We keep losing orders from integrators who buy arms out of our catalogue and build palletising and machine-tending cells round them. They want a floor-mounted six-axis industrial arm that carries 180 kg and reaches 3200 mm from the base's turning axis to the wrist centre. It has to serve a full circle with no blind sector, and the elbow has to swing at least 180° so that it can also pick close to its own base. I need 80°/s on the base, shoulder and elbow, and 115°/s on the three wrist axes. Nothing may hang off the forearm where it can catch on cases or machine doors.

It must fit what customers already have. The tool face is ISO 9409-1-160-6-M10 and the floor anchors are M20. Our existing cabinet takes three-phase 400 V at 12 kVA and connects through two size 16B plugs. Keep the base within 900 x 700 mm on the floor, and the arm under 1250 kg so that their trucks can place it. Halls are dusty and reach 35 °C. If the power fails, the load stays up and the arm still knows where it is on Monday. If the control ever runs away at full speed and load, the base, shoulder and elbow must be caught mechanically, and the customer should be working again after changing a few cheap parts.

Plan on 300 a year, at a works cost under €42,000 without the cabinet. We're machine builders: I'll pay for patterns but not for steel dies at this volume, and each arm is put together by two fitters with a crane.

---

## What 180 kg at 3.2 m asks of the joints

The axes are J1 (base) to J6 (flange). J2 stands 200 mm ahead of J1 and 590 mm up. The lower arm is 1175 mm long, the forearm axis lies 255 mm above J3, the wrist centre is 1812 mm along it, and the flange is 245 mm further.

- **Elbow:** the payload alone gives 180 x 9.81 x 2.06 m = 3.6 kN m. With the links and wrist drives I estimate 5.7 kN m with the forearm level.
- **Shoulder:** it carries that plus about 7.0 kN m x sin(lean). At 85° forward this is 12.7 kN m.
- **Base bearing:** the payload tilts it by 1.77 kN x 3.44 m = 6.1 kN m. With the links, about 14.3 kN m.

## Choices that shape the arm

| Question | Option | Outcome |
|---|---|---|
| Shoulder load | Larger drive alone | 12.7 kN m / (0.85 x 236) = 63 N m of motor, and a far larger reducer; loses on cost |
| | Counterweight | 6.6 kN m at 0.6 m is 1120 kg; breaks the mass limit |
| | Coil spring | 46 to 52 kN over 106 mm is 57 N/mm, so 810 mm of preload; longer than the 665 mm between the pins |
| | Gas balancer | **Chosen** |
| Elbow drive | Parallel link from the shoulder | Reaches its dead points within a 180° swing |
| | Motor and reducer at the elbow | **Chosen**; gives 210° |
| Large links | Weldments | No patterns, but welding and stress relief on every arm |
| | Sand castings | **Chosen**; patterns pay at 300 a year |
| Base stop | Fixed block | Always leaves a blind sector |
| | Swinging lever | **Chosen**; allows ±180° |

The lower arm bows outward and holds the elbow from one side, so the forearm stays in the plane of the J1 axis. The forearm castings are aluminium. In iron the extension tube alone would add about 18 kg at 0.74 m, or 130 N m, over 40 % of what J3 has left.

## Holding up the shoulder with gas

A Ø50 plunger charged to 235 bar pushes with 1963 mm² x 23.5 MPa = 46 kN on a crank pin 135 mm from J2. The balancer is longest with the arm upright and shortens with a lean either way. At 50° it gives about 4.2 kN m, which leaves J2 with 5.7 + 5.4 - 4.2 = 6.9 kN m, near its worst.

A lean to 85° displaces 0.21 litres. The cylinder's own 0.86 litres would reach about 370 bar, even as an ideal gas, in a fast lean at 40 °C (235 x 1.32^1.4 x 313/293). A bought 1.5 litre tank keeps it to an estimated 315 bar for real nitrogen. At 350 bar the Ø84/Ø70 barrel sees 194 MPa of hoop stress, so it is 42CrMo4.

## Six drives from three motor types

| Axis | Load at rest, N m | Motor x ratio x 0.85 | Reducer rating | Top speed from motor |
|---|---|---|---|---|
| J1 | none | 3470 | 3136 | 114°/s |
| J2 | 6900 | 7020 | 7000 | 102°/s |
| J3 | 5700 | 6250 | 6000 | 114°/s |
| J4 | 433 from payload, wrist bent 90° | 1060 | 980 | 137°/s |
| J5 | 433 from payload | 1040 | 1000 | 140°/s |
| J6 | none, load centred | 650 | 600 | 222°/s |

The working speeds are 100, 90, 95, 130, 130 and 200°/s. J2 and J3 share one motor type and J4 to J6 another, which helps the cost.

All reducers are bought cycloidal units. Their own bearings carry the next link (at J5 with a thin section bearing on the wrist's far side), except at J4, where a 160 x 295 x 35 crossed roller bearing takes 173 kN x 0.114 m = 19.7 kN m. It sees an estimated 4.4 at rest and 11.8 at J3's peak. J1's bearing has 20 kN m for its 14.3. J1 and J4 have spur pairs and hollow reducers, so that cables pass through.

The J5 and J6 motors sit in the fork and drive by belts under side covers. J6 continues through a cross shaft on the J5 axis and a mitre pair, so J5 also turns J6's input and the controller must correct for it.

## Catching a runaway

The replaceable part is a steel cup, Ø35 with a 4 mm wall, that folds at about 168 kN. Over 39 mm it takes 6.5 kJ, against an estimated 6.1 kJ at J1 and 5.8 kJ at J2, at working speed and with the drives cut. At its motor's 114°/s J1 would bring about 7.9 kJ, and J2 at 102°/s up to 5.8 x (102/90)² = 7.4 kJ. J3 has 50 mm cups good for 4.8 kJ; arm and rotor bring 2.3 kJ, or 3.3 kJ at 114°/s. A runaway drive can also push with its motor's peak, 78 N m at J1 and 102 at J2 and J3, while the cup folds: 10.4 kN m over 13° is 2.4 kJ at J1, 20.5 over 9° is 3.2 kJ at J2, and 18.2 over 8° is 2.5 kJ at J3, where the forearm's weight adds 5.7 over 8°, or 0.8 kJ. All three then exceed their cups even at working speed.

At J1 the turret's dog swings a lever against one of two cups, 1° past the range. At J2 and J3 the cups ride on a cast dog and meet the next casting 1.5° past it.

## Leads through turning joints

Twelve leads rise through a 100 mm sleeve on the J1 axis. Four go to the J1 and J2 motors; eight continue in a Ø65 conduit to the elbow. The wrist's four pass through J4 in a 34 mm bore, so the forearm is clean outside.

J4 turns 360° each way, and only 0.78 m lies between the J4 motor's face in the elbow and the fork's grommet. That alone would be 460° a metre, over the cable's 360. The leads therefore stay loose at the elbow, so that the twist can run back into the conduit. J1's 180° over the 0.31 m from the base's clamp to the deck would be 580° a metre, so its leads stay loose at the deck. How far the twist spreads has to be worked out and tested at both.

## Pieces, materials and processes

| Pieces | Material | Process and what it asks |
|---|---|---|
| Base, J1 ring, turret, lower arm, elbow housing, balancer eyes | Ductile iron | Sand cast and milled; 3 mm stock on seats, 1° draft on pattern walls |
| Forearm root, tube, fork, covers, wrist body | Aluminium A356 | Sand cast, machined; washers under bolt heads at the forearm's joints |
| Nose ring, seal ring | Aluminium 6061-T6 | Turned |
| Centre gears, pinions | 16MnCr5 | Turned, hobbed, case-hardened; flanks ground outside |
| Plunger, barrel, pins, cross and mitre shafts | 42CrMo4 | Turned; running fits ground or honed |
| Stop lever | 42CrMo4 | Cut from plate, reamed |
| Gland, piston | Phosphor bronze | Turned |
| Cable sleeves, trunnion, bearing retainer, eye caps, tool flange | C45 | Turned |
| Crush cups | S355 | Turned |
| End washers, J4 pinion washer | S355 | Laser-cut |
| Hatches, floor and connector plates, guard, motor plates, tensioners, mitre retainer | S235 | Laser-cut |
| Battery board | FR4 | Etched, placed |

Motors, reducers, bearings, seals, belts, pulleys, mitre gears, tank and hose are bought. Lip seals and O-rings keep dust out of the grease.

Each link is centred by its reducer's pilot alone. A dowel in a slot that points at the axis only clocks it, so the two fits cannot fight.

## Building it with two fitters

The base is held in a turn-over stand while the turret is bolted from below. The lower arm and elbow housing each go on as a unit and have an M12 eye-bolt thread. Wrist, fork and tube are joined on a bench. Belts slide on to flangeless wrist pulleys and are tightened by an eccentric. The balancer is pinned empty with the arm upright, then charged. The encoder battery comes out from outside, while a capacitor holds the counts for about 7 minutes.

## Check against the brief

| Target | Verdict |
|---|---|
| 180 kg | At rest, load's centre at the flange, gas at 20 °C. J3 to be tested, as its weights are estimates: 5.7 of 6.0 kN m with the forearm level, about 5.8 with it dipped 10°, as the weights lie above J3. J2 to be tested: 6.9 of 7.0 with the forearm level, about 7.0 with it dipped |
| 3200 mm reach | Met: 200 + 1175 sin 85° + 1830 = 3200. An extension tube 7 mm shorter would miss it. Those 7 mm and the tool flange's full rim load J2 and J3 by about 0.04 kN m each, within the rounding of their sums |
| Full circle | Met, ±180° |
| Elbow 180° | Met, 210°. With the lower arm upright it brings the wrist centre to 1.06 m from J1's axis, near the floor; the buyer has yet to say if that is close enough |
| 80 and 115°/s | Gearing gives at least 90 and 130; to be tested under load, but J2's worst lift outruns the supply |
| 400 V, 12 kVA | Voltage met. Power missed in J2's worst lift at 80°/s: 11.4 kW / 0.9 for motor and drive losses = 12.7 kW; otherwise to be tested |
| Under 1250 kg | Met on an estimate of 1100 kg |
| Base 900 x 700 mm | Met, about 780 x 580 without plugs |
| ISO flange, M20 anchors, 16B plugs | Met, with the flange's rim turned to the standard's Ø200, as Ø186 would fall 7 mm short of it all round |
| 35 °C, dust | Pressure not shown: an estimated 315 of 350 bar at 40 °C, but 330 in a crash, to be worked out again with the thicker plunger; sealing and the covered motors' heat to be tested |
| Load held, position kept | Holding met: J2's brake, the most loaded, has 72 N m against 30. Position met over a weekend, as 8 Ah / 1 mA = 8000 h; battery life to be tested |
| Runaway caught | Missed: J1 and J2 exceed their cups at the motors' top speeds, and all three axes do at working speed with the drives still pushing; to be tested at working speed with the drives cut. Repair with new cups alone isn't shown until stronger ones are drawn |
| Clean forearm | Met from J4 on, with leads and drives inside. Open at the elbow: the conduit's free loop reaches about 0.37 m ahead of J3, beside the forearm's root, and needs a guard or a closer path |
| €42,000 | Not costed, which must be done before release; shared motors, sand castings and plate parts serve it |

The trade-offs, with what must change where I can't accept them:

- J2 has no static margin in its worst pose, so a cold hall, which weakens the balancer's gas, or a gripper that moves the load's centre out lowers the payload. The balancer needs a thicker plunger, its size worked out against the gas's peak pressure and J2's bearing. At J3, more than about 0.2 / 1.77 = 0.11 m of such offset still lowers the payload. The buyer must be asked where the load's centre lies; further out, J3 needs a larger drive.
- Lifting the worst load at 80°/s takes 6.9 x 1.40 / 0.85 = 11.4 kW from a 5.5 kW J2 motor, so only in bursts, whose length has to be worked out. The controller must share out the supply, yet this lift alone exceeds it: the buyer must be asked for more than 12 kVA or a slower lift.
- Stretched out, the controller must limit J1's and J2's acceleration to protect their bearings.
- J1's dog would pass the lever's tip at about 197°, with nothing solid behind it. The first arm must prove this stop. J1 and J2 need stronger cups that stop them from their motors' top speeds with the drives still pushing, J1 well short of 197°. Their wall has to be worked out. The lever must grow with it, and the dogs and castings may.
- An unbraked fall of the loaded forearm from above level would pack J3's cup solid. From upright it brings up to 5.7 x (1 + sin 71.5°) = 11 kJ, more than a cup of this size can fold away, so the controller must test the brakes daily. J3's cups must be sized for a runaway at its motor's top speed with the drive still pushing, which may ask for a heavier dog.
- J4 to J6 have no mechanical stops.

The model that follows doesn't yet have the stronger cups on all three axes, the balancer's thicker plunger, or the guard or closer path for the conduit at the elbow. They hold up its release.

design.py (build123d, millimetres) builds the pieces and their assembly, and ends with product, the parts list, where each made piece names the folder of its shop programs. Part 1 of 6:

FILE: design.py
"""Six-axis floor-mounted arm, 180 kg payload, 3200 mm reach."""

import math
from bisect import bisect
from functools import cache
from itertools import accumulate
from typing import NamedTuple

from build123d import *


# ---------------------------------------------------------------- Axes
SHOULDER_X, SHOULDER_Z = 200, 590  # J2, from the foot of J1
ARM_LENGTH = 1175  # J2 to J3
FOREARM_RISE = 255  # J3 to the J4 axis
FOREARM_LENGTH = 1812  # J3 to the wrist centre, along J4
FLANGE_X = 245  # wrist centre to the tool face
LEAN = 8
STOCK = 3  # machining stock on the castings
DRAFT = 1  # of cast walls that a pattern forms
LEAD_IN = 0.8  # chamfer at the mouth of each seat
BREAK = 0.3  # taken off the edges that a hand meets
PLAY, SPIGOT_PLAY = 0.06, 0.12  # off each pilot, and off the extension tube's large spigots
BEARING_FIT, TRUNNION_FIT = 0.015, 0.018  # on the seats of the small bearings' inner rings, and of the wrist bearing's
SEAL_LEAD = (2.8, 4)  # bevel of a shaft that enters a lip seal: off its diameter, length
BACKLASH = 0.1  # off each gear's teeth
ZERO_PIN = (6, 8)  # reamed holes by which the axes are zeroed: diameter, depth
CAST_ROOM = 5  # between a cast face and what turns beside it
EYE_BOLT = (12, 22, 30)  # the thread for an ISO 3266 eye bolt, by which a link is lifted alone: size, depth, its boss
# Each end stop of J1 and J2 is a steel cup that folds at 168 kN over 39 of its length, which takes 6.5 kJ; it is replaced after a crash
CRUSH_D, CRUSH_WALL, CRUSH_LENGTH, CRUSH_FLOOR = 35, 4, 66, 6
J3_CRUSH_LENGTH = 50  # J3's cups are shorter

# ---------------------------------------------------------------- Base
BELL = [(305, 0), (304, 30), (294, 75), (270, 118), (246, 144), (238, 156)]  # radius, height
BELL_ROOM = [(286, -10), (286, 30), (277, 68), (256, 104), (238, 122)]
NECK_D, NECK_Z, BASE_TOP = 440, 156, 176
BOX_BACK, BOX_HALF, BOX_TOP, BOX_EDGE, BOX_WALL = -430, 227, 205, 30, 14
BOX_BROW = (-285, -210)  # the box's roof falls to the bell between these
BOX_ROOF = 30  # it carries J1's stop
POCKET_BACK = -324  # the rear pockets end at the box
BOX_PAD, BOX_PAD_AT = (56, 44, 7), (-382, 150)
SCOOP_D, SCOOP_WIDTH = 600, 220  # clears the turret's dog
# J1's stop: 1 degree past each end of the range the dog swings a lever on the box against a crush tube. Stretched out with 180 kg, arm and rotor have 6.1 kJ at full speed,
#   which the tube takes in 13 degrees more; the dog then bears 140 kN at most, and the lever 540 MPa
STOP_X, STOP_Z, STOP_SWING = -400, 214, 25
STOP_LEVER, STOP_TUBE_AT = (159, 44, 35), 90  # reach from its pivot, width, thickness; the tubes' place along it
STOP_HUB = 34.5  # the lever's rolled plate is faced to this thickness at the pivot, so that the screw's head never clamps it
STOP_BLOCK = (60, 44, 28)  # behind each tube: width, length, radius of its back
STOP_SCREW = (25, 60.25, 20, 27, 36, 16)  # shoulder and its length, thread and its length, head and its height
STOP_SUNK, STOP_BOSS = 25, (56, 155)  # the shoulder stands so deep in the base; the boss under the roof: diameter, lower end
POCKET_ANGLES, POCKET_R, POCKET_WIDTH, FOOT_THICK = (41, 139, 221, 319), 242, 168, 32
ANCHOR_D, ANCHOR_R, ANCHOR_PITCH = 22, 273, 76  # for M20 anchors
NICHE_Y, NICHE_WIDTH, POCKET_EDGE = 252, 200, 10
HATCH, HATCH_Z, HATCH_PITCH, HATCH_WINDOW = (162, 100), 59, (69, 83), (112, 60)
PANEL, PANEL_Z, PANEL_PITCH, PANEL_WINDOW = (370, 156), 92, (116, 136), (320, 112)
SHEET, THICK_SHEET = 3, 6
CABLE_CLAMP, CABLE_CLAMP_PITCH = (120, 36, 12, 45), 106  # length, width, thickness, height
# The leads lie on a floor plate, turn up through a clamp on the J1 axis, and twist above it
FLOOR_D, FLOOR_Z, FLOOR_TONGUE = 446, 7, (410, 164)  # the tongue runs into the box: reach, width
FLOOR_EAR, FLOOR_EAR_PLAY, FLOOR_CIRCLE = (50, 30), 0.4, 492  # an ear lies in a pocket under each foot: length, width; the circle of their screws
AXIS_CLAMP = (120, 64, 12, 65)  # length, width, thickness, height
POWER_LEADS = [((0, 21), 14), ((16, 4), 14), ((16, -14), 14), ((0, -2), 11), ((0, -16), 11), ((0, -30), 11)]  # J1 to J6: place in that clamp, diameter
SIGNAL_LEADS = [((-14, 14), 8), ((22, 33), 8), ((-14, 2), 8), ((-14, -8), 8), ((-14, -18), 8), ((-14, -28), 8)]
LEAD_LAYERS, LEAD_UPRIGHT_Z = {14: (-8, 15), 11: (7, 28), 8: (-9, 38)}, 64  # by diameter: height in the socket, and over the sole; their bends end here
BATTERY_LEAD = ((32, 0), 6)  # place in the signal socket, diameter
RING_TERMINAL, EARTH_SCREW_AT = (6.4, 12, 1, 5.6), (0, -2)  # hole, ring, thickness, barrel
SOCKET, SOCKET_CUT, SOCKET_PITCH, SOCKET_AT, SOCKET_BACK = (117, 43, 29), (86, 35), (103, 32), (70, -30), 14  # size 16B bulkhead housing
BOARD, BOARD_PITCH, BOARD_AT, BOARD_RISE = (90, 44, 1.6), (82, 36), (-70, 28), 10
BOARD_PLUGS = ((34, 0), (-4, 12))  # battery, encoders
BATTERY, BATTERY_PITCH, BATTERY_AT = (62, 36, 20), 76, (70, 28)  # it comes out through a window of its own
PORT, PORT_BOSS, PORT_WALL = (68, 119), 24, 12  # blanked way in for a tool's air line
EARTH_ANGLE, EARTH_Z, EARTH_R = 16, 26, 310
RING_D, RING_TOP, RING_NOTCH, RING_NOTCH_TOP, RING_SCREW_Z = 470, 260, 40, 219, 166

# ---------------------------------------------------------------- Turret
J1_SEAL, WEAR_SLEEVE = (370, 400, 15), (365, 24, 0.09)  # the seal runs on a ground sleeve, which is shrunk on: its seat, width and interference
J1_FACE, HUB_Z, DISC_Z, RIM_Z, DECK_Z = 241, 237, 263, 316, 352
DISC_D, RIM_D = 466, 490
J1_ROOM_D, J1_ROOM_Z, J1_THROAT = 400, (285, 334), 278
J1_RIBS, J1_RIB = (-6, 18, 42, 66, 195, 225), 28  # across the gear room, under the pedestal and the horn: angles, thickness
J1_BAYS = [((122, 95), 126, 44, -9, 404), ((-10, 112), 60, 30, 0, 374), ((-196, -88), 96, 34, 22, 324)]  # cored out from the gear room: place, length, width, turn, top
SLEEVE_BOSS_D, SLEEVE_BOSS_Z, SLEEVE_PILOT = 176, 385, 12
J1_SLEEVE, J1_SLEEVE_CIRCLE = (110, 100, 138, 6, 206), 124  # tube, bore, flange, its thickness, length under it
J1_SLEEVE_SEAL, GROMMET = (110, 130, 8), (2.5, 24, 4)  # the grommets' oversize, length and flange
SLEEVE_LEADS = [(104, 14), (126, 8), (80, 14), (52, 8)]  # angle round the conduit, diameter
LEAD_PLAY, LEAD_BOW = 1, [(165, 32), (225, 65), (295, 30)]  # they turn in the deck's grommet, and bow round the sleeve for slack: height, angle
CONDUIT_END, CONDUIT_LEADS_Y = 28, -14  # it ends so far below that grommet's middle; the middle of its eight leads in the base's clamp
CONDUIT_TILT, CONDUIT_ANGLE, CONDUIT_OFFSET = 20, 195, 7  # the deck's grommet leans the conduit away from J2's dog: by how much, which way, how far off the middle
J1_MOTOR_ANGLE, J1_MOTOR_Z = 135, 415
J1_MODULE, J1_TEETH, J1_GEAR_Z, J1_GEAR_WIDTH = 2.5, (106, 24), 295, 30
LUG, LUG_X, LUG_Y, LUG_Z, LUG_BLEND = 40, 115, 262, (302, 358), 10
LIFT_THREAD, LIFT_Y = (20, 36), 240  # under each lug, for the brackets by which a fork or slings lift the whole robot: size, depth
DOG = [(226, 345), (282, 345), (282, 256), (298, 256), (298, 215), (256, 215), (241, 230), (241, DISC_Z), (226, DISC_Z)]
DOG_PLAN = [(220, 30), (266, 30), (306, 15)]  # radius, half width
DOG_FOOT, DOG_FOOT_Z, DOG_FOOT_BLEND = 44, 256, 3  # its foot has parallel flanks, which turn the swung stop lever back by its tip: width, top, radius there
SHOULDER_D, DRUM_Y = 396, (2, 165)
DRUM_WALL, DRUM_CORE_RISE = (22, 28), 7  # at the mouth and at the web; it is so much thicker over the pedestal
J2_FACE, J2_MOTOR_Y = 42, 75
# The pedestal is a closed box and blends into the deck, the drum and the J1 motor's pad
PEDESTAL_BLEND = 24
PEDESTAL_BACK = [(-30, RIM_Z), (-30, 404), (40, 404), (40, 473), (12, 530), (320, 530), (320, RIM_Z)]  # along J2
PEDESTAL_SIDES = [(-14, RIM_Z), (-14, 350), (5, 360), (5, 540), (158, 540), (158, 380), (204, 350), (204, RIM_Z)]  # from the front
PEDESTAL_FRONT = [(0, 320), (240, 320), (258, 334), (258, 380), (330, 436), (330, 520), (0, 520)]  # radius, height
PEDESTAL_PLAN = [(-20, 60), (60, 46), (108, 46), (108, -20), (190, -20), (290, 84), (290, 220), (-20, 220)]
# J2's stop: a dog on the arm's foot carries two crush tubes, which meet a lug on the drum or the pedestal. A tube holds 37 kN m, twice the drive's peak, and takes
#   the 5.8 kJ of the loaded arm at full speed, its rotor and its fall in 9 degrees; the dog then bears 210 MPa
J2_LEANS, J2_OVERRUN, J2_CRASH = (-55, 85), 1.5, 9
J2_DOG, J2_DOG_ANGLE = [(190, -96), (241, -44), (241, 42), (203, 42), (203, -5), (190, -5)], 173  # radius, y
J2_DOG_ROOT = [(180, 72), (244, 40)]  # it spreads out on the foot: radius, half width
J2_TUBE_AT, J2_TUBE_ANGLE = (221, 24), 16.5  # each tube's middle: radius, y; from the dog's middle
J2_LUG, J2_LUG_Y = [(170, 0), (242, 0), (250, 20), (160, 80)], (5, 46, 96)  # radius, length behind its face; y: from, full height to, end
J2_LUG_TOP = 803  # a flat, on which the casting stands while its hub is milled
HORN = [(-100, 318), (-366, 318), (-381, 500), (-330, 538), (-268, 518), (-200, 356), (-100, 350)]
HORN_Y, HORN_WALL, HORN_BLENDS = (-168, -23), 22, {0: 10, 5: 90, 6: 10}
KEEL, KEEL_Y = [(-100, 266), (-211, 266), (-270, 276), (-352, 322), (-352, 336), (-100, 336)], -146
STAY, STAY_Y = [(-90, 300), (-230, 300), (-262, 400), (-262, 448), (-90, 448)], (-30, 58)  # this much of the horn's front runs on to the J1 motor's pad
RAMP = [(96, 340), (96, 352), (150, 358), (204, 384), (208, 372), (196, 360), (196, 340)]
RAMP_Y = (-114, -82)
GUARD = [(-304, 480), (-241, 590), (-92, 650), (-112, 490), (-232, 490), (-242, 452), (-290, 452)]
GUARD_SCREWS = [(-280, 496), (-256, 468)]

# ---------------------------------------------------------------- Balancer
ANCHOR_PIN = (-315, 466)  # on the turret
CRANK, CRANK_ANGLE = 135, 14  # on the lower arm's foot
BALANCER_Y, BALANCER_D = -220, 84
EYE_D, EYE_Y, EYE_NECK, EYE_NECK_D, CAP_THICK = 135, (-36, 42), 105, 83, 6
EYE_SCOOP = [(50, -30), (86, -30), (98, -44), (50, -44)]  # out of the neck's outer side
EYE_BEARING, EYE_BEARING_CORNER = (45, 100, 36), 1.5  # 22309 spherical roller
PIN_PILOT, PIN_FLANGE, PIN_CIRCLE, PIN_COLLAR = (50, 10), (108, 16), 86, 60
PIN_RECESS, PIN_BOSS, PIN_BOSS_DEEP, PIN_BLEND = 20, 124, 47, 5
CAP_HOLLOW, CAP_NOTCH, CAP_SCREW = 3, (125, 1.5), (6, 20)  # room for the pin's bolt, a groove to prise it off by, its set screws
STUD_D, STUD_LENGTH = 36, 30  # a plain spigot into each eye, clocked by a screw
PLUNGER_D, PLUNGER_HEAD, PLUNGER_LENGTH = 50, 26, 244
PLUNGER_BORE, PLUNGER_FLOOR = 32, 4  # gas room, which flattens the spring's curve
PORT_ANGLES = {"gauge": 30, "hose": -18, "burst plug": -110}  # round the plunger's head, up from its far side
CUFF_D, CUFF = 72, 12
BARREL_LENGTH, BARREL_GROOVE = 245, 38
BARREL_BORE, BARREL_FLOOR, GLAND_THREAD, GLAND_O_RING = 70, 14, (75, 2), 65
GLAND_FLANGE, GLAND_THREAD_END, GLAND_LENGTH = 8, 16, 32
PISTON_THICK, PISTON_PILOT, PISTON_THREAD = 18, (43, 5), (42, 1.5)
BELLOWS_FOLDS, BELLOWS_BORE = 16, 70  # its cuffs are stretched over their seats
ROD_SEAL_ID, ROD_SEAL_OD, ROD_SEAL_H, ROD_SEAL_GROOVE, ROD_SEAL_LIP = 50, 60, 7.3, 8, 0.6  # each lip is pressed back by the last
ROD_SEAL_PLACES, WIPER, BACK_UP = (-8, 6), (58, 55, 4, 3), 1.4  # the wiper's groove, the bore before it, and their lengths; the back-up ring's width
# The cylinder holds 0.86 litres of gas and a lean to 85 degrees displaces 0.21; a tank behind the horn, on a hose, adds 1.5
TANK, TANK_AT, TANK_PORT_Z = (140, 184, 11, 22), (-358, 66, 318), 171  # diameter, height, wall, foot
TANK_PITCH, TANK_SHELF, HOSE_D, HOSE_FITTING = 116, 20, 10, 30
# The nitrogen is charged to 235 bar at 20 C with the arm upright. A lean to 85 degrees takes it to 264 bar slowly and 286 fast, to 315 fast at 40 C, and a crash to 330
TOP_BAR = 350
END_WASHER, PINION_WASHER = (52, 8), (32, 8)  # diameter, thickness

# ---------------------------------------------------------------- Lower arm
# height, outer face, inner face, half width, fullness
ARM_ROWS = [(30, -160, -10, 156, 6), (110, -165, -10, 158, 6), (170, -190, -14, 146, 5.5), (260, -256, -42, 125, 5.5), (380, -285, -86, 104, 5), (500, -296, -117, 92, 5),
            (680, -308, -135, 86, 5), (860, -311, -140, 91, 5), (980, -305, -140, 107, 5), (1080, -294, -137, 132, 5.5), (1150, -285, -135, 150, 6)]
ARM_WALL = 12
FOOT_Y, BOSS_D, BOSS_Y = (-168, -2), 332, (-288, -130)
FOOT_LUG, FOOT_LUG_FAIRING = [(70, 60), (100, 226), (134, 160), (190, 118), (197, 52)], (-150, -46)  # it rises out of the foot between these
WINDOW, WINDOW_ARCH = [(-215, 254), (-65, 254), (-56, 394), (41, 384), (54, 250), (48, 150), (10, 110), (-215, 60)], 40
RECESS_D, RECESS_Y, RECESS_TIP, RECESS_TIP_D = 280, -222, 1008, 104
FLUTE = [(392, 20, 0), (440, 44, 6), (660, 46, 7), (850, 46, 7), (900, 22, 0)]  # height, half width, depth
ARM_PAD, ARM_PAD_PITCH, ARM_PADS = (100, 26), 68, [(450, -298), (875, -320)]  # height, face
PAD_FAIRINGS = [(56, 22), (84, 19)]  # under each pad: length, depth
ARM_CLAMPS = [(-6, -196, 273), (-6, RECESS_Y, 1018)]
# The lower clamp leans outward, and a saddle under it leads the conduit on, so that it passes outboard of the balancer as the arm leans back
CLAMP_TILT, SADDLE, SADDLE_WIDTH = 20, [(-164, 268), (-198, 264), (-213, 234), (-226, 214), (-164, 196)], 30
BOSS_LUG, BOSS_LUG_Y = [(110, -120), (172, -10), (172, 26), (110, 26)], (-222, -140)  # from J3
FOOT_PLUG_Z = -132
J3_FACE, ARM_EYE = -180, (-197, 170)  # the eye bolt's seat: y, height over J3
# J3's stop: a dog on the arm's inner face carries two crush tubes, which meet the lug on the elbow's drum or the end of a channel in the cowl's back
J3_RANGE, J3_OVERRUN = (-140, 70), 1.5
J3_DOG, J3_DOG_ANGLE = [(160, -150), (240, -150), (224, -134), (224, -86), (184, -86), (184, -134), (160, -134)], 275  # radius, y
J3_DOG_FLARE, J3_DOG_PAD = -124, (240, -174)  # its root spreads out from this y; the wall under it is thickened: how far below J3, to which y
J3_TUBE_AT, J3_TUBE_ANGLE = (205, -105), 15.5  # each tube's middle: radius, y; from the dog's middle

# ---------------------------------------------------------------- Elbow housing
ELBOW_D, ELBOW_Y, J3_MOTOR_Y, J3_WEB = 358, (-128, 45), 0, 24
COWL = [(-150, -40), (-176, 60), (-178, 165), (-106, 272), (-30, 308), (66, 324), (212, 392), (262, 392), (262, 108), (190, 66), (150, -40)]
COWL_HALF, COWL_WALL, COWL_CROWN = 126, 11, 275
COWL_RIBS, COWL_RIB_D = (224, 256, 287, 316), 17
COWL_OPENING = (-30, 215)  # the motor bay lies beyond this y and above this z
BARREL_D, BARREL_X = 306, (250, 337)
J4_MOTOR_X, J4_MOTOR_ANGLE, J4_FACE = 190, 60, 332
# A crossed roller bearing carries the forearm: 4.4 kN m at rest and 11.8 at J3's peak, of the 19.7 that it bears
J4_BEARING, J4_BEARING_X, J4_ROLLERS = (160, 295, 35), 333, (227.5, 14)  # the rollers' circle and diameter
J4_BEARING_CIRCLES, J4_BEARING_SINK = (184, 270), (17.5, 10.8)
J4_SEAT_PLAY = 0.1  # the outer ring slides in, and is trued to the reducer's output before it is bolted
J4_MODULE, J4_TEETH, J4_GEAR_WIDTH, J4_ROOM_X = 2, (86, 24), 22, (211, 268)
J4_SEAL, J4_SLEEVE, J4_SLEEVE_CIRCLE = (40, 52, 7), (40, 34, 74, 5, 200), 58
# The J4 reducer's output turns in a lip seal, whose ring lies in the barrel behind the bearing
J4_OUTPUT_SEAL, SEAL_RING, SEAL_RING_HUB, SEAL_RING_O_RING = (150, 180, 12), (254, 16), (200, 3), 249  # ring and hub: diameter, length
SEAL_RING_PLAY = 0.2  # its O-ring centres it
INLET, INLET_D, INLET_Y, INLET_BOSS, INLET_PAD = (156, 180), 62, -135, 84, (34, 132)
J3_PLUG_X, J4_PLUG, ELBOW_EYE = 112, (250, -22), (292, -20, 170)  # the eye bolt's seat, from the J4 axis
ELBOW_LUG, ELBOW_LUG_Y = [(150, -14), (170, -14), (184, 0), (227, 0), (224, 64), (150, 64)], (-124, -78)  # radius, length behind its face; its back runs into the cowl
J3_STOP_WALL = 30  # at the channel's end

# ---------------------------------------------------------------- Forearm
ROOT_D, ROOT_X, ROOT_WEB, ROOT_BORE, ROOT_WALL = 295, (339, 498), 392, 240, 12
TUBE_D, TUBE_WALL, TUBE_FLANGE, TUBE_END, TUBE_NECK = 250, 9, 11, 942, 170
TUBE_CIRCLES, SPIGOT, TUBE_WEB, TUBE_SPOT_FACE, TUBE_MOUTH = (274, 196), 6, 20, 224, 228
TUBE_SCALLOP = (54, 16.5, 8)  # the seat of each root bolt: diameter, how far outside the bolt its middle lies, height
TUBE_BEVEL = 0.5  # the flange's rim is cast with a bevel, of which so much is left beside the bolts' seats
TUBE_RIBS, TUBE_RIB = 12, (36, 8)  # between the root bolts: length, thickness
FORK_D = 284
# place, half width, half height, fullness
FORK_ROWS = [(TUBE_END - STOCK, 142, 142, 2), (997, 143, 143, 2), (1052, 144, 138, 2.2), (1122, 146, 125, 2.8), (1202, 141, 112, 3.5), (1307, 130, 97, 4)]
FORK_ROOM = [(967, 131, 131, 2), (1012, 130, 131, 2), (1067, 116, 122, 2.3), (1122, 100, 111, 2.8), (1202, 98, 100, 3.6), (1307, 98, 90, 5), (1579, 98, 89, 5)]
SIDE_REAR, SIDE_R, SIDE_WAIST, SIDE_Y = 1193, 105, 5, 140
TINE_Y, BAY_Y, BAY_R, CROTCH = 98, 114, 90, 1597
TINE_BEVEL_Z = 91  # above it the tines' inner edges fall back, clear of the wrist's nose
FORK_PADS, FORK_PAD, FORK_PAD_Z = (1233, 1499), (44, 76), 122
# height over the rim, and what the outline gives up at the rear, at the front and in height
COVER_ROWS = [(0, 0, 0, 0), (9, 1, 1, 2), (18, 3, 7, 11), (27, 6, 20, 25), (33, 9, 40, 39)]
COVER_WALL, COVER_SLOPE = 5, (10, 1242)  # the face rises from 10 at the rear to its full height here
COVER_LUGS, COVER_LUG, COVER_SCREW_Y = (1369, 1687), (26, 12, 20), 129
PULLEY_TEETH, BELT_PITCH, BELT_WIDTH, PULLEY_Y = 24, 8, 20, 130  # HTD 8M
PULLEY_HUB, PULLEY_FLANGE, PULLEY_NOSE, PULLEY_LENGTH = (45, 10), (66, 1.5), (32, 1), 35
BELT_LAND, BELT_BACK, BELT_TOOTH = 0.69, 1.6, [(0.9, 3.1), (1.7, 2.55), (2.3, 1.55), (2.55, 0)]  # from the pitch line; half a tooth
J5_SPAN, J6_SPAN = 344, 544  # belts of 880 and 1280
MOTOR_PLATE, MOTOR_PLATE_SCREWS, MOTOR_WINDOW = (-124, 98, 146, 10), (-105, 79, 45), (-94, 68, 136)
TENSIONER, TENSIONER_Y = (32, 4, 6.5), 22  # an eccentric at each motor plate: diameter, throw, square for its wrench
HAND_HOLES = {1: (1133, 1257, -40, 66), -1: (1379, 1497, -72, -2)}  # under each cover, to the plugs of the other side's motor: x from, to, z from, to
FORK_GROMMET, WRIST_LEAD_PLACES = 50, [((0, -9), 11), ((-10, 0), 8), ((0, 9), 11), ((10, 0), 8)]  # its bore; each lead's place and diameter

# ---------------------------------------------------------------- Wrist
HUB_D, HUB_HALF, WRIST_FACE, NOSE_D = 196, 93, 156, 228
WRIST_ROWS = [(20, 88, 90, 4), (70, 91, 97, 3.4), (104, 92, 100, 2.6), (122, 95, 102, 2.1), (135, 105, 106, 2), (146, 112, 112, 2), (WRIST_FACE + STOCK, 112, 112, 2)]
J5_FACE, J6_FACE, NOSE_END, NOSE_CIRCLE = 58, 215, 211, 208
TOOL_D, TOOL_CIRCLE, TOOL_RECESS = 200, 160, (100, 8)  # ISO 9409-1-160-6-M10
WRIST_BEARING, CROSS_BEARING, MITRE_BEARING = (100, 125, 13), (25, 52, 15), (35, 72, 17)
TRUNNION_PILOT, TRUNNION_CIRCLE, TRUNNION_Y = 68, 84, (88, PULLEY_Y)
# The wrist bearing's outer ring slides in its retainer, and the retainer centres itself on it before it is screwed tight
RETAINER, RETAINER_CIRCLE, RETAINER_BODY, RETAINER_FLOAT = (119, 172, 5), 158, 139, 0.5
MITRE_RETAINER, MITRE_RETAINER_CIRCLE = (64, 98, 3), 86
MITRE_MODULE, MITRE_TEETH, MITRE_BACK, MITRE_FACE, MITRE_HUB, MITRE_SCREW_Z = 3, 20, 58, 14, 42, 48

# ---------------------------------------------------------------- Conduit
CONDUIT_D, CLAMP_RISE, CLAMP_WIDTH, CLAMP_PITCH = 65, 38, 16, 90
FITTING_BORE, FITTING_REACH = 56, 70
FITTING_SOCKET = (71, 28)  # outside, depth; it is slit, and the clamp closes its ribs on the conduit

# ---------------------------------------------------------------- Standard sizes
PITCH = {3: 0.5, 4: 0.7, 5: 0.8, 6: 1, 8: 1.25, 10: 1.5, 12: 1.75, 16: 2, 20: 2.5}
CLEARANCE = {3: 3.4, 4: 4.5, 5: 5.5, 6: 6.6, 8: 9, 10: 11, 12: 13.5, 16: 17.5}
HEAD = {3: 5.5, 4: 7, 5: 8.5, 6: 10, 8: 13, 10: 16, 12: 18, 16: 24}
HEX_KEY = {3: 2.5, 4: 3, 5: 4, 6: 5, 8: 6, 10: 8, 12: 10, 16: 14}
WASHER = {8: (8.4, 16, 1.6), 10: (10.5, 20, 2), 12: (13, 24, 2.5)}  # ISO 7089
TOOTHED_WASHER = (6.4, 11, 1)  # DIN 6797 A, as tightened
SUNK_HEAD = {6: 13.44, 8: 17.92}  # ISO 10642
KEY = {22: (6, 2.8), 35: (10, 3.3)}  # DIN 6885: width, depth in the hub
DOWEL_D, DOWEL_LENGTH = 10, 20
DOWEL_SLOT = (DOWEL_D + 2, DOWEL_D + PLAY / 2)  # length, width; it points at the axis, so that a reducer's pilot alone centres the link and the dowel only clocks it
SET_SCREW = (5, 10)
CORD, GROOVE = 3, (4, 2.3)  # O-rings; width and depth of their grooves


def evenly(count, first=0.0):
    return [first + 360 * k / count for k in range(count)]


class Motor(NamedTuple):
    """A flange servo with brake and absolute encoder; its face is z = 0 and its shaft points to +z."""
    name: str
    square: float
    length: float
    flange: float
    pilot: float
    circle: float
    bolt: int
    shaft: int
    reach: float
    kg: float


class Reducer(NamedTuple):
    """A two-stage cycloidal unit; its output face is z = 0 and its body lies below."""
    name: str
    ratio: float
    length: float
    body: float
    flange: tuple  # diameter, depth of its top, depth of its underside
    case_bolts: tuple  # size, circle, angles
    carrier: float
    bore: float
    carrier_bolts: tuple  # size, [(circle, angles), ...]
    dowel: tuple  # circle, angle
    seal: int  # bore of the O-ring in its output face
    kg: float
    grease: float = 0
    shares: tuple = (0.28, 0.67, 0.05)  # of its mass: case, carrier, input
    drop: float = 8  # its case ends so far behind its output face


LARGE = Motor("AC servo motor 400 V 5.5 kW, 26 N m at 2000 rpm, 78 peak, 3000 rpm top, 24 V brake 35 N m, absolute encoder, thermal protector", 180, 225, 20, 114.3, 200, 12, 35, 113, 25)
HEAVY = LARGE._replace(name="AC servo motor 400 V 5.5 kW, 35 N m at 1500 rpm, 102 peak, 4000 rpm top, 24 V brake 72 N m, absolute encoder, thermal protector", length=250, reach=79, kg=31)
SMALL = Motor("AC servo motor 400 V 2 kW, 9.5 N m at 2000 rpm, 28 peak, 3000 rpm top, 24 V brake 20 N m, absolute encoder, thermal protector", 130, 180, 12, 110, 145, 8, 22, 50, 8.4)
# The shafts of these motors stand in a grease room, so they are ordered with their maker's oil seal
SEALED_MOTORS = ("J1", "J2", "J3", "J4")
J3_OUTER = [group + 13 * k for group in evenly(3, 30) for k in range(-3, 4)]
J3_INNER = [group + 17 * k for group in evenly(3, 30) for k in range(-1, 2)]
R1 = Reducer("hollow cycloidal reducer, 35.6 to 1, 3136 N m, 7840 peak, 20000 tilting", 35.6, 101, 382, (440, 43, 65), (12, 410, evenly(18, 15)), 340, 138, (16, [(312, evenly(12))]), (312, 15), 283, 80, 210)
R2 = Reducer("cycloidal reducer, 236 to 1, 7000 N m, 17500 peak, 15000 tilting", 236, 160, 320, (370, 32, 62), (12, 346, evenly(20, 9)), 292, 64, (16, [(260, evenly(12))]), (260, 15), 226, 92, 206)
R3 = Reducer("cycloidal reducer, 210 to 1, 6000 N m, 15000 peak, 13000 tilting", 210, 152, 298, (340, 64, 94), (12, 319, evenly(20)), 282, 64, (12, [(240, J3_OUTER), (194, J3_INNER)]), (194, 90), 120, 70, 96)
R4 = Reducer("hollow cycloidal reducer without main bearings, with a ground seal track, 36.75 to 1, 980 N m, 2450 peak", 36.75, 73, 210, (250, 26, 48), (10, 232, evenly(12, 15)), 150, 73, (10, [(122, evenly(12, 15))]), (122, 0), 84, 17, shares=(0.52, 0.37, 0.11), drop=20)
R5 = Reducer("sealed cycloidal reducer with input shaft, 129 to 1, 1000 N m, 2500 peak", 129, 70, 158, (189, 56, 70), (8, 174, evenly(12, 15)), 140, 40, (10, [(112, evenly(8, 22.5))]), (112, 180), 70, 11)
R6 = Reducer("sealed cycloidal reducer with input shaft, 81 to 1, 600 N m, 1500 peak", 81, 74, 158, (189, 41, 59), (8, 174, evenly(12, 15)), 140, 40, (10, [(76, evenly(8, 22.5))]), (116, 0), 93, 9.3)
J1_HUB = (112, 170, 150, 130)  # bore, flange, bolt circle, pilot
J4_HUB, HUB_PILOT = (46, 100, 84, 60), 8
BACK_PLATE = 12
ENCODER_CAP, INPUT_JOURNAL, INPUT_WEB = 130, (-26, -16), 90
MOTOR_O_RING = {LARGE.pilot: 125, SMALL.pilot: 117}


# ---------------------------------------------------------------- Features
WAY = {"+X": (1, 0, 0), "-X": (-1, 0, 0), "+Y": (0, 1, 0), "-Y": (0, -1, 0), "+Z": (0, 0, 1), "-Z": (0, 0, -1)}
FLIP = Rot(180, 0, 0)
ADD, CUT, KEEP = Mode.ADD, Mode.SUBTRACT, Mode.INTERSECT
UPWARD = (Align.CENTER, Align.CENTER, Align.MIN)


def facing(up, at=(0, 0, 0), turn=0):
    """A place whose z points along up; its x is the piece's x, or y where up lies along x."""
    return Plane(at, (0, 1, 0) if "X" in up else (1, 0, 0), WAY[up]).location * Rot(0, 0, turn)


def polar(r, angle):
    return r * math.cos(math.radians(angle)), r * math.sin(math.radians(angle))


def ring(place, circle, angles, z=0):
    return [place * Pos(*polar(circle / 2, a), z) for a in angles]


def flipped(spots):
    return [s * FLIP for s in spots]


def radial(r, angle, z):
    return Rot(0, 0, angle) * facing("+X", (r, 0, z))


def across(axis, along):
    """The plane square to an axis; its u, v are y, z for X; x, z for Y; x, y for Z."""
    return {"X": Plane.YZ.offset(along), "Y": Plane.XZ.offset(-along), "Z": Plane.XY.offset(along)}[axis]


def raised(sketch, axis, a, b, mode):
    extrude(across(axis, a) * sketch, amount=b - a, dir=WAY["+" + axis], mode=mode)


def drafted(w, h, a, b, at=(0, 0), radius=0, turn=0, pocket=False, mode=ADD):
    """A boss that narrows, or a pocket that widens, from z = a up to b."""
    extrude(across("Z", a) * oblong(w, h, radius, at, turn), amount=b - a, taper=-DRAFT if pocket else DRAFT, mode=mode)


def rod(axis, d, a, b, at=(0, 0), mode=ADD, edge=0):
    """A cylinder from a to b along an axis; edge rounds its end at a."""
    solid = Solid.make_cylinder(d / 2, abs(b - a), Plane(across(axis, a).from_local_coords(at), z_dir=WAY["+-"[b < a] + axis]))
    if edge:
        solid = solid.fillet(edge, [solid.edges().filter_by(GeomType.CIRCLE).sort_by(getattr(Axis, axis))[0 if a < b else -1]])
    add(solid, mode=mode)


def outline(points, radius=0, inset=0, blends={}):
    """blends: radii of single corners, by their place in the list."""
    with BuildSketch(mode=Mode.PRIVATE) as sketch:
        area = sum(p[0] * q[1] - q[0] * p[1] for p, q in zip(points, [*points[1:], points[0]]))
        Polygon(*(points if area > 0 else points[::-1]), align=None)
        if inset:
            offset(amount=-inset, kind=Kind.INTERSECTION)
        corners = sketch.vertices()
        rounds = {tuple(v): radius for v in corners} | {tuple(corners.sort_by_distance(points[k])[0]): r for k, r in blends.items()}
        for corner, r in rounds.items():
            if r:
                fillet(sketch.vertices().sort_by_distance(corner)[0], r)
    return sketch.sketch


def both_sides(half):
    """A closed outline from its half on +y."""
    return [*half, *((x, -y) for x, y in half[::-1])]


def oblong(w, h, radius=0, at=(0, 0), turn=0):
    with BuildSketch(mode=Mode.PRIVATE) as sketch:
        with Locations(Location(at, turn)):
            if 2 * radius >= min(w, h):
                Circle(w / 2) if w == h else SlotOverall(max(w, h), min(w, h), rotation=90 * (h > w))
            else:
                RectangleRounded(w, h, radius) if radius else Rectangle(w, h)
    return sketch.sketch


def prism(axis, points, a, b, radius=0, inset=0, mode=ADD, blends={}):
    raised(outline(points, radius, inset, blends), axis, a, b, mode)


def slab(axis, w, h, a, b, at=(0, 0), radius=0, turn=0, mode=ADD):
    raised(oblong(w, h, radius, at, turn), axis, a, b, mode)


def spun(profile, axis="Z", at=(0, 0, 0), mode=ADD):
    """Revolves a closed profile of (diameter, place along the axis)."""
    plane = Plane(facing("+" + axis, at))
    face = Face(Wire.make_polygon([plane.from_local_coords((d / 2, 0, z)) for d, z in profile]))
    revolve(face, Axis(plane.origin, plane.z_dir), mode=mode)


def steps(*rows, edge=LEAD_IN):
    """One side of a turned profile from rows of (diameter, from, to); both ends and each outer corner are chamfered. A negative edge makes it a bore."""
    points = []
    for k, (d, a, b) in enumerate(rows):
        first, last = (not 0 <= j < len(rows) or (d - rows[j][0]) * edge > 2 * edge * edge for j in (k - 1, k + 1))
        points += [(d - 2 * edge, a), (d, a + abs(edge))] if first else [(d, a)]
        points += [(d, b - abs(edge)), (d - 2 * edge, b)] if last else [(d, b)]
    return points


def led_in(points, way=1):
    """The profile with a seal's bevel at its high end, or with way = -1 at its low end."""
    *rest, (d, _), (_, end) = points[::way]
    return [*rest, (d, end - way * SEAL_LEAD[1]), (d - SEAL_LEAD[0], end)][::way]


class Turned(NamedTuple):
    """Outside and bore as (diameter, z), both with z rising."""
    outside: list
    bore: list = []

    def profile(self):
        a, b = self.outside[0][1], self.outside[-1][1]
        inner = self.bore or [(0, a), (0, b)]
        return self.outside + [(0, b)] * (inner[-1][1] < b) + inner[::-1] + [(0, a)] * (inner[0][1] > a)


class Seat(NamedTuple):
    """A milled face, recess or bore that opens toward up. at: the middle of its floor; band: the width of metal inside its outline, if not all."""
    name: str
    up: str
    at: tuple
    size: object  # a diameter, or (width, height, corner radius)
    depth: float
    band: float = 0
    fit: str = ""  # "bore" or "spigot": that wall is finished and has a lead-in; "mouth": only the lead-in, of a bore that is cut from its other end
    turn: float = 0  # of an oblong about up

    @property
    def shape(self):
        return self.size if isinstance(self.size, tuple) else (self.size, self.size, self.size / 2)

    def room(self):
        w, h, r = self.shape
        face = oblong(w, h, r).face()
        if self.band:
            face = Face(face.outer_wire(), [oblong(w - 2 * self.band, h - 2 * self.band, max(r - self.band, 0)).face().outer_wire()])
        solid = Solid.extrude(face, (0, 0, self.depth))
        if self.fit and w == h:
            r, lean = (r - self.band, -LEAD_IN) if self.fit == "spigot" else (r, LEAD_IN)
            corner = Face(Wire.make_polygon([(r - lean, 0, self.depth - 2 * LEAD_IN), (r + lean, 0, self.depth), (r - lean, 0, self.depth)]))
            solid = solid.fuse(Solid.revolve(corner, 360, Axis.Z))
        elif self.fit:
            mouth = [Pos(0, 0, self.depth - LEAD_IN + lean) * oblong(w + 2 * lean, h + 2 * lean, r + lean).wire() for lean in (-LEAD_IN, LEAD_IN)]
            solid = solid.fuse(Solid.make_loft(mouth, ruled=True))
        return solid.moved(facing(self.up, self.at, self.turn))


class Holes(NamedTuple):
    """Like holes; each spot lies on the face with its z pointing out. depth: of the thread, the reamed length or the full diameter."""
    name: str
    spots: list
    d: float
    depth: float
    kind: str = "drill"  # or "tap", "ream"
    pitch: float = 0
    sink: float = 0

    @property
    def point(self):
        """Length of the drill's point; large drills are flat."""
        return 0.3 * self.drill[0] * (self.d <= 25)

    @property
    def drill(self):
        return {"drill": (self.d, self.depth), "tap": (round(self.d - self.pitch - 0.01, 1), self.depth + 2 * self.pitch), "ream": (self.d - 0.2, self.depth + 2)}[self.kind]

    def rooms(self):
        core, deep = self.drill
        mouth = [(self.sink + 2, 1), (self.d, (self.d - self.sink) / 2)] if self.sink else [(self.d, 0)]
        foot = {"drill": [(core, -deep)], "tap": [(self.d, -self.depth), (core, -self.depth), (core, -deep)], "ream": [(self.d, -deep), (core, -deep)]}[self.kind]
        side = [*mouth, *foot, (0, -deep - self.point), (0, mouth[0][1])]
        solid = Solid.revolve(Face(Wire.make_polygon([(d / 2, 0, z) for d, z in side])), 360, Axis.Z)
        return [solid.moved(s) for s in self.spots]


def machine(seats=(), holes=()):
    for seat in seats:
        add(seat.room(), mode=CUT)
    if holes:
        add([room for h in holes for room in h.rooms()], mode=CUT)


class Bolts(NamedTuple):
    """Like screws in their link's frame; each spot lies under the head. grip: from there to the tapped face."""
    size: int
    length: float
    grip: float
    spots: list
    kind: str = "ISO4762"


def tapped(name, place=Location(), only=slice(None), above=0):
    """above: the hole starts so far out, where a drafted skin stands proud."""
    b = BOLTS[name]
    spots = [place.inverse() * s * Pos(0, 0, above - b.grip) for s in b.spots[only]]
    return Holes(name, spots, b.size, math.ceil(b.length - b.grip + above + 2 * PITCH[b.size]), "tap", PITCH[b.size])


def tapped_through(name, wall):
    return tapped(name)._replace(depth=wall + 4 * PITCH[BOLTS[name].size])


def cleared(name, place=Location(), only=slice(None), below=0):
    b = BOLTS[name]
    return Holes(name, [place.inverse() * s * Pos(0, 0, -below) for s in b.spots[only]], CLEARANCE[b.size], b.grip - below + 1)


def dowelled(name, side, place=Location()):
    """The dowel's hole below its joint face (side 1) or above it (side -1)."""
    return Holes(name, [place.inverse() * DOWELS[name] * (Location() if side > 0 else FLIP)], DOWEL_D, DOWEL_LENGTH / 2 + 1, "ream")


def slotted(name, up, place=Location()):
    """The slot for a reducer's dowel, in the link on its output."""
    depth = DOWEL_LENGTH / 2 + 1
    floor = place.inverse() * DOWELS[name] * Pos(0, 0, depth)
    outward = (facing(up).inverse() * floor).x_axis.direction
    return Seat(name + " slot", up, tuple(floor.position), (*DOWEL_SLOT, DOWEL_SLOT[1] / 2), depth, fit="bore", turn=math.degrees(math.atan2(outward.Y, outward.X)))


def plugged(name, depth, place=Location()):
    return Holes(name, [place.inverse() * PLUGS[name][1]], 10, depth, "tap", 1)


def eye_bolt_thread(place):
    return Holes("eye bolt", [place], *EYE_BOLT[:2], "tap", PITCH[EYE_BOLT[0]])


def zeroed(axis, side):
    """The zeroing hole in the link before that axis (side 0) or after it (side 1)."""
    return Holes(axis + " zero", [ZEROS[axis][side]], *ZERO_PIN, "ream")


def sunk(name, up, d, depth):
    """Counterbores or spot faces under the heads of those bolts."""
    return [Seat(name + " counterbore", up, tuple(s.position), d, depth) for s in BOLTS[name].spots]


def drawn(depth):
    """What a wall of that depth falls back by its draft."""
    return depth * math.tan(math.radians(DRAFT))


def section(x, y0, y1, half, n, slope):
    """The outline across X at x: y0 to y1 wide, half high each way. n: 2 an ellipse, 6 nearly square. Both halves lean in by the draft."""
    y, wide, edges = (y0 + y1) / 2, (y1 - y0) / 2, []
    for high in (half, -half):
        lean = slope * half
        turns = [k * math.pi / 400 for k in range(401)]
        rise = [abs(math.sin(t)) ** (2 / n) if 0 < k < 400 else 0 for k, t in enumerate(turns)]
        fine = [Vector(x, y + (wide - lean * r) * math.copysign(abs(math.cos(t)) ** (2 / n), math.cos(t)), high * r) for t, r in zip(turns, rise)]
        run = [0, *accumulate((b - a).length for a, b in zip(fine, fine[1:]))]
        spots = [(bisect(run, s := run[-1] * k / 12) - 1, s) for k in range(1, 12)]
        points = [fine[0], *(fine[i] + (fine[i + 1] - fine[i]) * ((s - run[i]) / (run[i + 1] - run[i])) for i, s in spots), fine[-1]]
        ways = [Vector(0, -lean, way * high).normalized() * (run[-1] / 12) for way in (1, -1)]
        edges.append(Edge.make_spline(points, ways, parameters=list(range(13)), scale=False))
    return Wire(edges)


def between(rows, x):
    """The row at x, on curves that pass through the given rows and never overshoot them."""
    rates = [[(v - u) / (b[0] - a[0]) for u, v in zip(a, b)] for a, b in zip(rows, rows[1:])]
    slopes = [rates[0], *([2 * p * q / (p + q) if p * q > 0 else 0 for p, q in zip(a, b)] for a, b in zip(rates, rates[1:])), rates[-1]]
    k = min(max(bisect([r[0] for r in rows], x) - 1, 0), len(rows) - 2)
    h = rows[k + 1][0] - rows[k][0]
    t = (x - rows[k][0]) / h
    return [(1 + 2 * t) * (1 - t) ** 2 * a + t * (1 - t) ** 2 * h * p + t * t * (3 - 2 * t) * b + t * t * (t - 1) * h * q for a, b, p, q in zip(rows[k], rows[k + 1], slopes[k], slopes[k + 1])]


def body(rows, at=Plane.XY, draft=DRAFT, count=18):
    """A smooth solid along X through rows of (x, y0, y1, half height, fullness)."""
    places = [rows[0][0] + (rows[-1][0] - rows[0][0]) * k / (count - 1) for k in range(count)]
    return Solid.make_loft([at * section(*between(rows, x), math.tan(math.radians(draft))) for x in places])


def centred(rows):
    return [(x, -wide, wide, high, n) for x, wide, high, n in rows]


def half_tooth(module, teeth, r, backlash):
    """Half the angle that a 20 degree involute tooth takes at radius r."""
    involute = lambda a: math.tan(a) - a
    base = module * teeth / 2 * math.cos(math.radians(20))
    return (math.pi / 2 - backlash / module) / teeth + involute(math.radians(20)) - involute(math.acos(min(base / r, 1)))

def spur(module, teeth, a, b):
    """Cuts involute teeth between z = a and b; a tooth points along +x."""
    tip, root = module * (teeth / 2 + 1), module * (teeth / 2 - 1.25)
    foot = max(root, module * teeth / 2 * math.cos(math.radians(20)))
    flank = lambda r, side: polar(r, side * (180 / teeth - math.degrees(half_tooth(module, teeth, r, BACKLASH))))
    with BuildSketch(mode=Mode.PRIVATE) as gap:
        with BuildLine():
            for side in (1, -1):
                ThreePointArc(flank(foot, side), flank((foot + tip) / 2, side), flank(tip + 0.3, side))
                if foot > root:
                    Line(flank(root, side), flank(foot, side))
            Line(flank(root, 1), flank(root, -1))
            Line(flank(tip + 0.3, 1), flank(tip + 0.3, -1))
        make_face()
    cutter = Solid.extrude(gap.face().moved(Pos(0, 0, a)), (0, 0, b - a))
    add([cutter.moved(Rot(0, 0, turn)) for turn in evenly(teeth, 180 / teeth)], mode=CUT)


def keyway(shaft, a, b):
    width, deep = KEY[shaft]
    slab("Z", shaft / 2 + deep, width, a, b, at=((shaft / 2 + deep) / 2, 0), mode=CUT)


def key(shaft, a, b):
    """The parallel key that comes in a bought shaft."""
    width, deep = KEY[shaft]
    slab("X", width - PLAY, b - a, shaft / 2 - 3, shaft / 2 + deep - 0.3, at=(0, (a + b) / 2), radius=width / 2)


# ---------------------------------------------------------------- Places
# The links' frames
FIXED = Location()
ARM = Pos(SHOULDER_X, 0, SHOULDER_Z) * Rot(0, -LEAN, 0)
ELBOW = ARM * Pos(0, 0, ARM_LENGTH)
FORE = ELBOW * Pos(0, 0, FOREARM_RISE)
WRIST = FORE * Pos(FOREARM_LENGTH, 0, 0)
CRANK_PIN = polar(CRANK, CRANK_ANGLE)
BALANCER_LINE = (ARM * Pos(CRANK_PIN[0], 0, CRANK_PIN[1])).position - Vector(ANCHOR_PIN[0], 0, ANCHOR_PIN[1])
TANK_PORTS = {"hose": radial(TANK[0] / 2, -20, TANK_PORT_Z), "charging valve": radial(TANK[0] / 2, 90, TANK_PORT_Z)}
BALANCER = Pos(ANCHOR_PIN[0], BALANCER_Y, ANCHOR_PIN[1]) * Rot(0, -math.degrees(math.atan2(BALANCER_LINE.Z, BALANCER_LINE.X)), 0)
EYES = [Location(), Pos(BALANCER_LINE.length, 0, 0) * Rot(0, 180, 0)]
PLUNGER_AT = facing("+X", (EYE_NECK, 0, 0))
BARREL_AT = facing("+X", (BALANCER_LINE.length - EYE_NECK - BARREL_LENGTH, 0, 0))
BELLOWS_LENGTH = BALANCER_LINE.length - 2 * EYE_NECK - BARREL_LENGTH - GLAND_FLANGE - PLUNGER_HEAD
REAR_PIN_AT = facing("-Y", (ANCHOR_PIN[0], HORN_Y[0], ANCHOR_PIN[1]))
FRONT_PIN_AT = facing("-Y", (CRANK_PIN[0], FOOT_Y[0], CRANK_PIN[1]))
PIN_TOP = PIN_FLANGE[1] - PIN_RECESS
PIN_RISE = FOOT_Y[0] - BALANCER_Y - EYE_BEARING[2] / 2  # casting's face to the bearing
CAP_DEEP = -EYE_Y[0] - EYE_BEARING[2] / 2

# Reducers, each in the frame of the link that carries its case or its output
R1_AT = Pos(0, 0, J1_FACE)
R2_AT = facing("+Y", (0, J2_FACE, 0))  # in the arm's frame
R2_ON_TURRET = Pos(SHOULDER_X, 0, SHOULDER_Z) * R2_AT
R3_AT = facing("-Y", (0, J3_FACE, 0))
R3_ON_ARM = Pos(0, 0, ARM_LENGTH) * R3_AT
R4_AT = facing("+X", (J4_FACE, 0, FOREARM_RISE))
R4_ON_FORE = facing("+X", (J4_FACE, 0, 0))
J4_BEARING_ON_FORE = facing("+X", (J4_BEARING_X, 0, 0))
J4_BEARING_AT, ROOT_SEAT = Pos(0, 0, FOREARM_RISE) * J4_BEARING_ON_FORE, J4_BEARING_X + J4_BEARING[2]
SEAL_RING_AT = J4_BEARING_AT * Pos(0, 0, -SEAL_RING[1])
R5_AT = facing("-Y", (0, J5_FACE, 0))  # in the wrist's frame
R5_ON_FORE = Pos(FOREARM_LENGTH, 0, 0) * R5_AT
R6_AT = facing("+X", (J6_FACE, 0, 0))

# Motors and gears
J1_CENTRES, J4_CENTRES = J1_MODULE * sum(J1_TEETH) / 2, J4_MODULE * sum(J4_TEETH) / 2
J1_MOTOR_XY = polar(J1_CENTRES, J1_MOTOR_ANGLE)
J4_MOTOR_YZ = polar(J4_CENTRES, J4_MOTOR_ANGLE)[0], FOREARM_RISE + polar(J4_CENTRES, J4_MOTOR_ANGLE)[1]
M1_AT = Pos(*J1_MOTOR_XY, J1_MOTOR_Z) * Rot(0, 0, J1_MOTOR_ANGLE + 90) * FLIP  # its plugs look outward
M2_AT = facing("-Y", (SHOULDER_X, J2_MOTOR_Y, SHOULDER_Z), 180)
M3_AT = facing("-Y", (0, J3_MOTOR_Y, 0))
M4_AT = facing("+X", (J4_MOTOR_X, *J4_MOTOR_YZ))
PLATE5_AT = facing("+Y", (FOREARM_LENGTH - J5_SPAN, BAY_Y, 0))
PLATE6_AT = facing("-Y", (FOREARM_LENGTH - J6_SPAN, -BAY_Y, 0))
M5_AT, M6_AT = PLATE5_AT * Rot(0, 0, 90), PLATE6_AT * Rot(0, 0, 90)
SHOULDER_RISE = 4  # a motor shaft's shoulder over its flange
J1_GEAR_AT = Pos(0, 0, J1_GEAR_Z) * Rot(0, 0, J1_MOTOR_ANGLE)
J1_ROTOR_AT = M1_AT * Rot(0, 0, 180 / J1_TEETH[1])
J1_PINION_LENGTH = J1_MOTOR_Z - SHOULDER_RISE - J1_GEAR_Z + 2
J4_GEAR_X = J4_MOTOR_X + SMALL.reach + 1
J4_GEAR_AT = facing("-X", (J4_GEAR_X, 0, FOREARM_RISE), -J4_MOTOR_ANGLE)
J4_ROTOR_AT = M4_AT * Rot(0, 0, J4_MOTOR_ANGLE + 180 / J4_TEETH[1])
J4_PINION_LENGTH = SMALL.reach - SHOULDER_RISE + 3
PINION_WASHER_AT = J4_ROTOR_AT * Pos(0, 0, SHOULDER_RISE + J4_PINION_LENGTH)
PULLEY_RISE = PULLEY_Y - BAY_Y
CROSS_AT = facing("-Y")  # the J6 cross shaft and its trunnion, from the wrist centre
MITRE_AT = facing("+X", turn=180 / MITRE_TEETH)
RETAINER_AT, MITRE_RETAINER_AT = facing("-Y", (FOREARM_LENGTH, -BAY_Y, 0)), facing("+X", (MITRE_BACK + MITRE_BEARING[2], 0, 0))
NOSE_AT, TOOL_AT = facing("+X", (WRIST_FACE, 0, 0)), R6_AT
J1_SLEEVE_AT, J4_SLEEVE_AT = facing("-Z", (0, 0, J1_ROOM_Z[1])), facing("+X", (ROOT_WEB, 0, 0))
LEAD_CIRCLE = (CONDUIT_D + J1_SLEEVE[1]) / 2
DECK_GROMMET_AT = Pos(0, 0, SLEEVE_BOSS_Z - GROMMET[1])
CONDUIT_HOLE = Rot(0, 0, CONDUIT_ANGLE) * Pos(CONDUIT_OFFSET, 0, GROMMET[1] / 2) * Rot(0, CONDUIT_TILT, 0)

# Plates and fittings
HATCHES = [facing("-Y", (0, -NICHE_Y, HATCH_Z)), facing("+Y", (0, NICHE_Y, HATCH_Z))]
PANEL_AT = facing("-X", (BOX_BACK, 0, PANEL_Z), 180)
SOCKETS = [PANEL_AT * Pos(side * SOCKET_AT[0], SOCKET_AT[1], THICK_SHEET) for side in (1, -1)]
CABLE_CLAMPS, TERMINAL_AT = [socket * Pos(0, 0, -THICK_SHEET) * FLIP for socket in SOCKETS], PANEL_AT * Pos(*EARTH_SCREW_AT) * FLIP
FLOOR_AT, AXIS_CLAMP_AT = Pos(0, 0, FLOOR_Z - THICK_SHEET), facing("+Z", (0, 0, FLOOR_Z), 90)
# Each lead keeps its place across the base from its socket to the axis
CLAMPED = [[((y, LEAD_LAYERS[d][0]), d) for (_, y), d in leads] for leads in (POWER_LEADS, SIGNAL_LEADS)]
AXIS_CLAMPED = [((-y, x), d) for (x, y), d in POWER_LEADS + SIGNAL_LEADS]
BOARD_PLACE, BATTERY_PLACE = PANEL_AT * Pos(*BOARD_AT, -BOARD_RISE) * FLIP, PANEL_AT * Pos(*BATTERY_AT, THICK_SHEET + 2) * FLIP
GUARD_AT = facing("-Y", (0, HORN_Y[1] + THICK_SHEET, 0))
CLAMP_PLACES = [facing("-Y", ARM_CLAMPS[0]) * Rot(-CLAMP_TILT, 0, 0), facing("-Y", ARM_CLAMPS[1]), facing("-Y", (INLET[0] + 58, INLET_Y, INLET[1]), 90)]
INLET_AT = facing("-Y", (INLET[0], INLET_Y, INLET[1]))
COVERS = [Location(), Rot(180, 0, 0)]
STOP_AT, STOP_SEAT = Pos(STOP_X, 0, STOP_Z), Pos(STOP_X, 0, STOP_Z - STOP_SUNK)
STOP_REACH = STOP_LEVER[1] / 2 + CRUSH_LENGTH + CRUSH_D / 2 * math.sin(math.radians(DRAFT))  # from the swung lever's middle line to a block
STOP_BLOCKS = [STOP_AT * Rot(0, 0, side * STOP_SWING) * Pos(STOP_TUBE_AT, side * STOP_REACH, STOP_LEVER[2] / 2) * Rot(0, 0, 90 - 90 * side) for side in (-1, 1)]
J1_TUBES = [block * Rot(90 - DRAFT, 0, 0) for block in STOP_BLOCKS]
ARM_EYE_AT, ELBOW_EYE_AT = Pos(0, ARM_EYE[0], ARM_LENGTH + ARM_EYE[1]), Pos(*ELBOW_EYE[:2], FOREARM_RISE + ELBOW_EYE[2])
TENSIONERS = [plate * Pos(MOTOR_PLATE[1] + TENSIONER[0] / 2, TENSIONER_Y + TENSIONER[1]) for plate in (PLATE5_AT, PLATE6_AT)]  # at their screws


def j2_dog(lean=0, side=0):
    """The dog's frame about J2, or that of its front (-1) or rear (1) tube: x outward, y the way that it moves as the arm leans back, z along -y."""
    return facing("-Y", turn=J2_DOG_ANGLE - lean + side * J2_TUBE_ANGLE)


def j2_stop(side):
    """That tube's frame on the turret where it meets its stop; the stop's face is y = 0."""
    return Pos(SHOULDER_X, 0, SHOULDER_Z) * j2_dog(J2_LEANS[side < 0] - side * J2_OVERRUN, side) * Pos(0, side * CRUSH_LENGTH / 2)
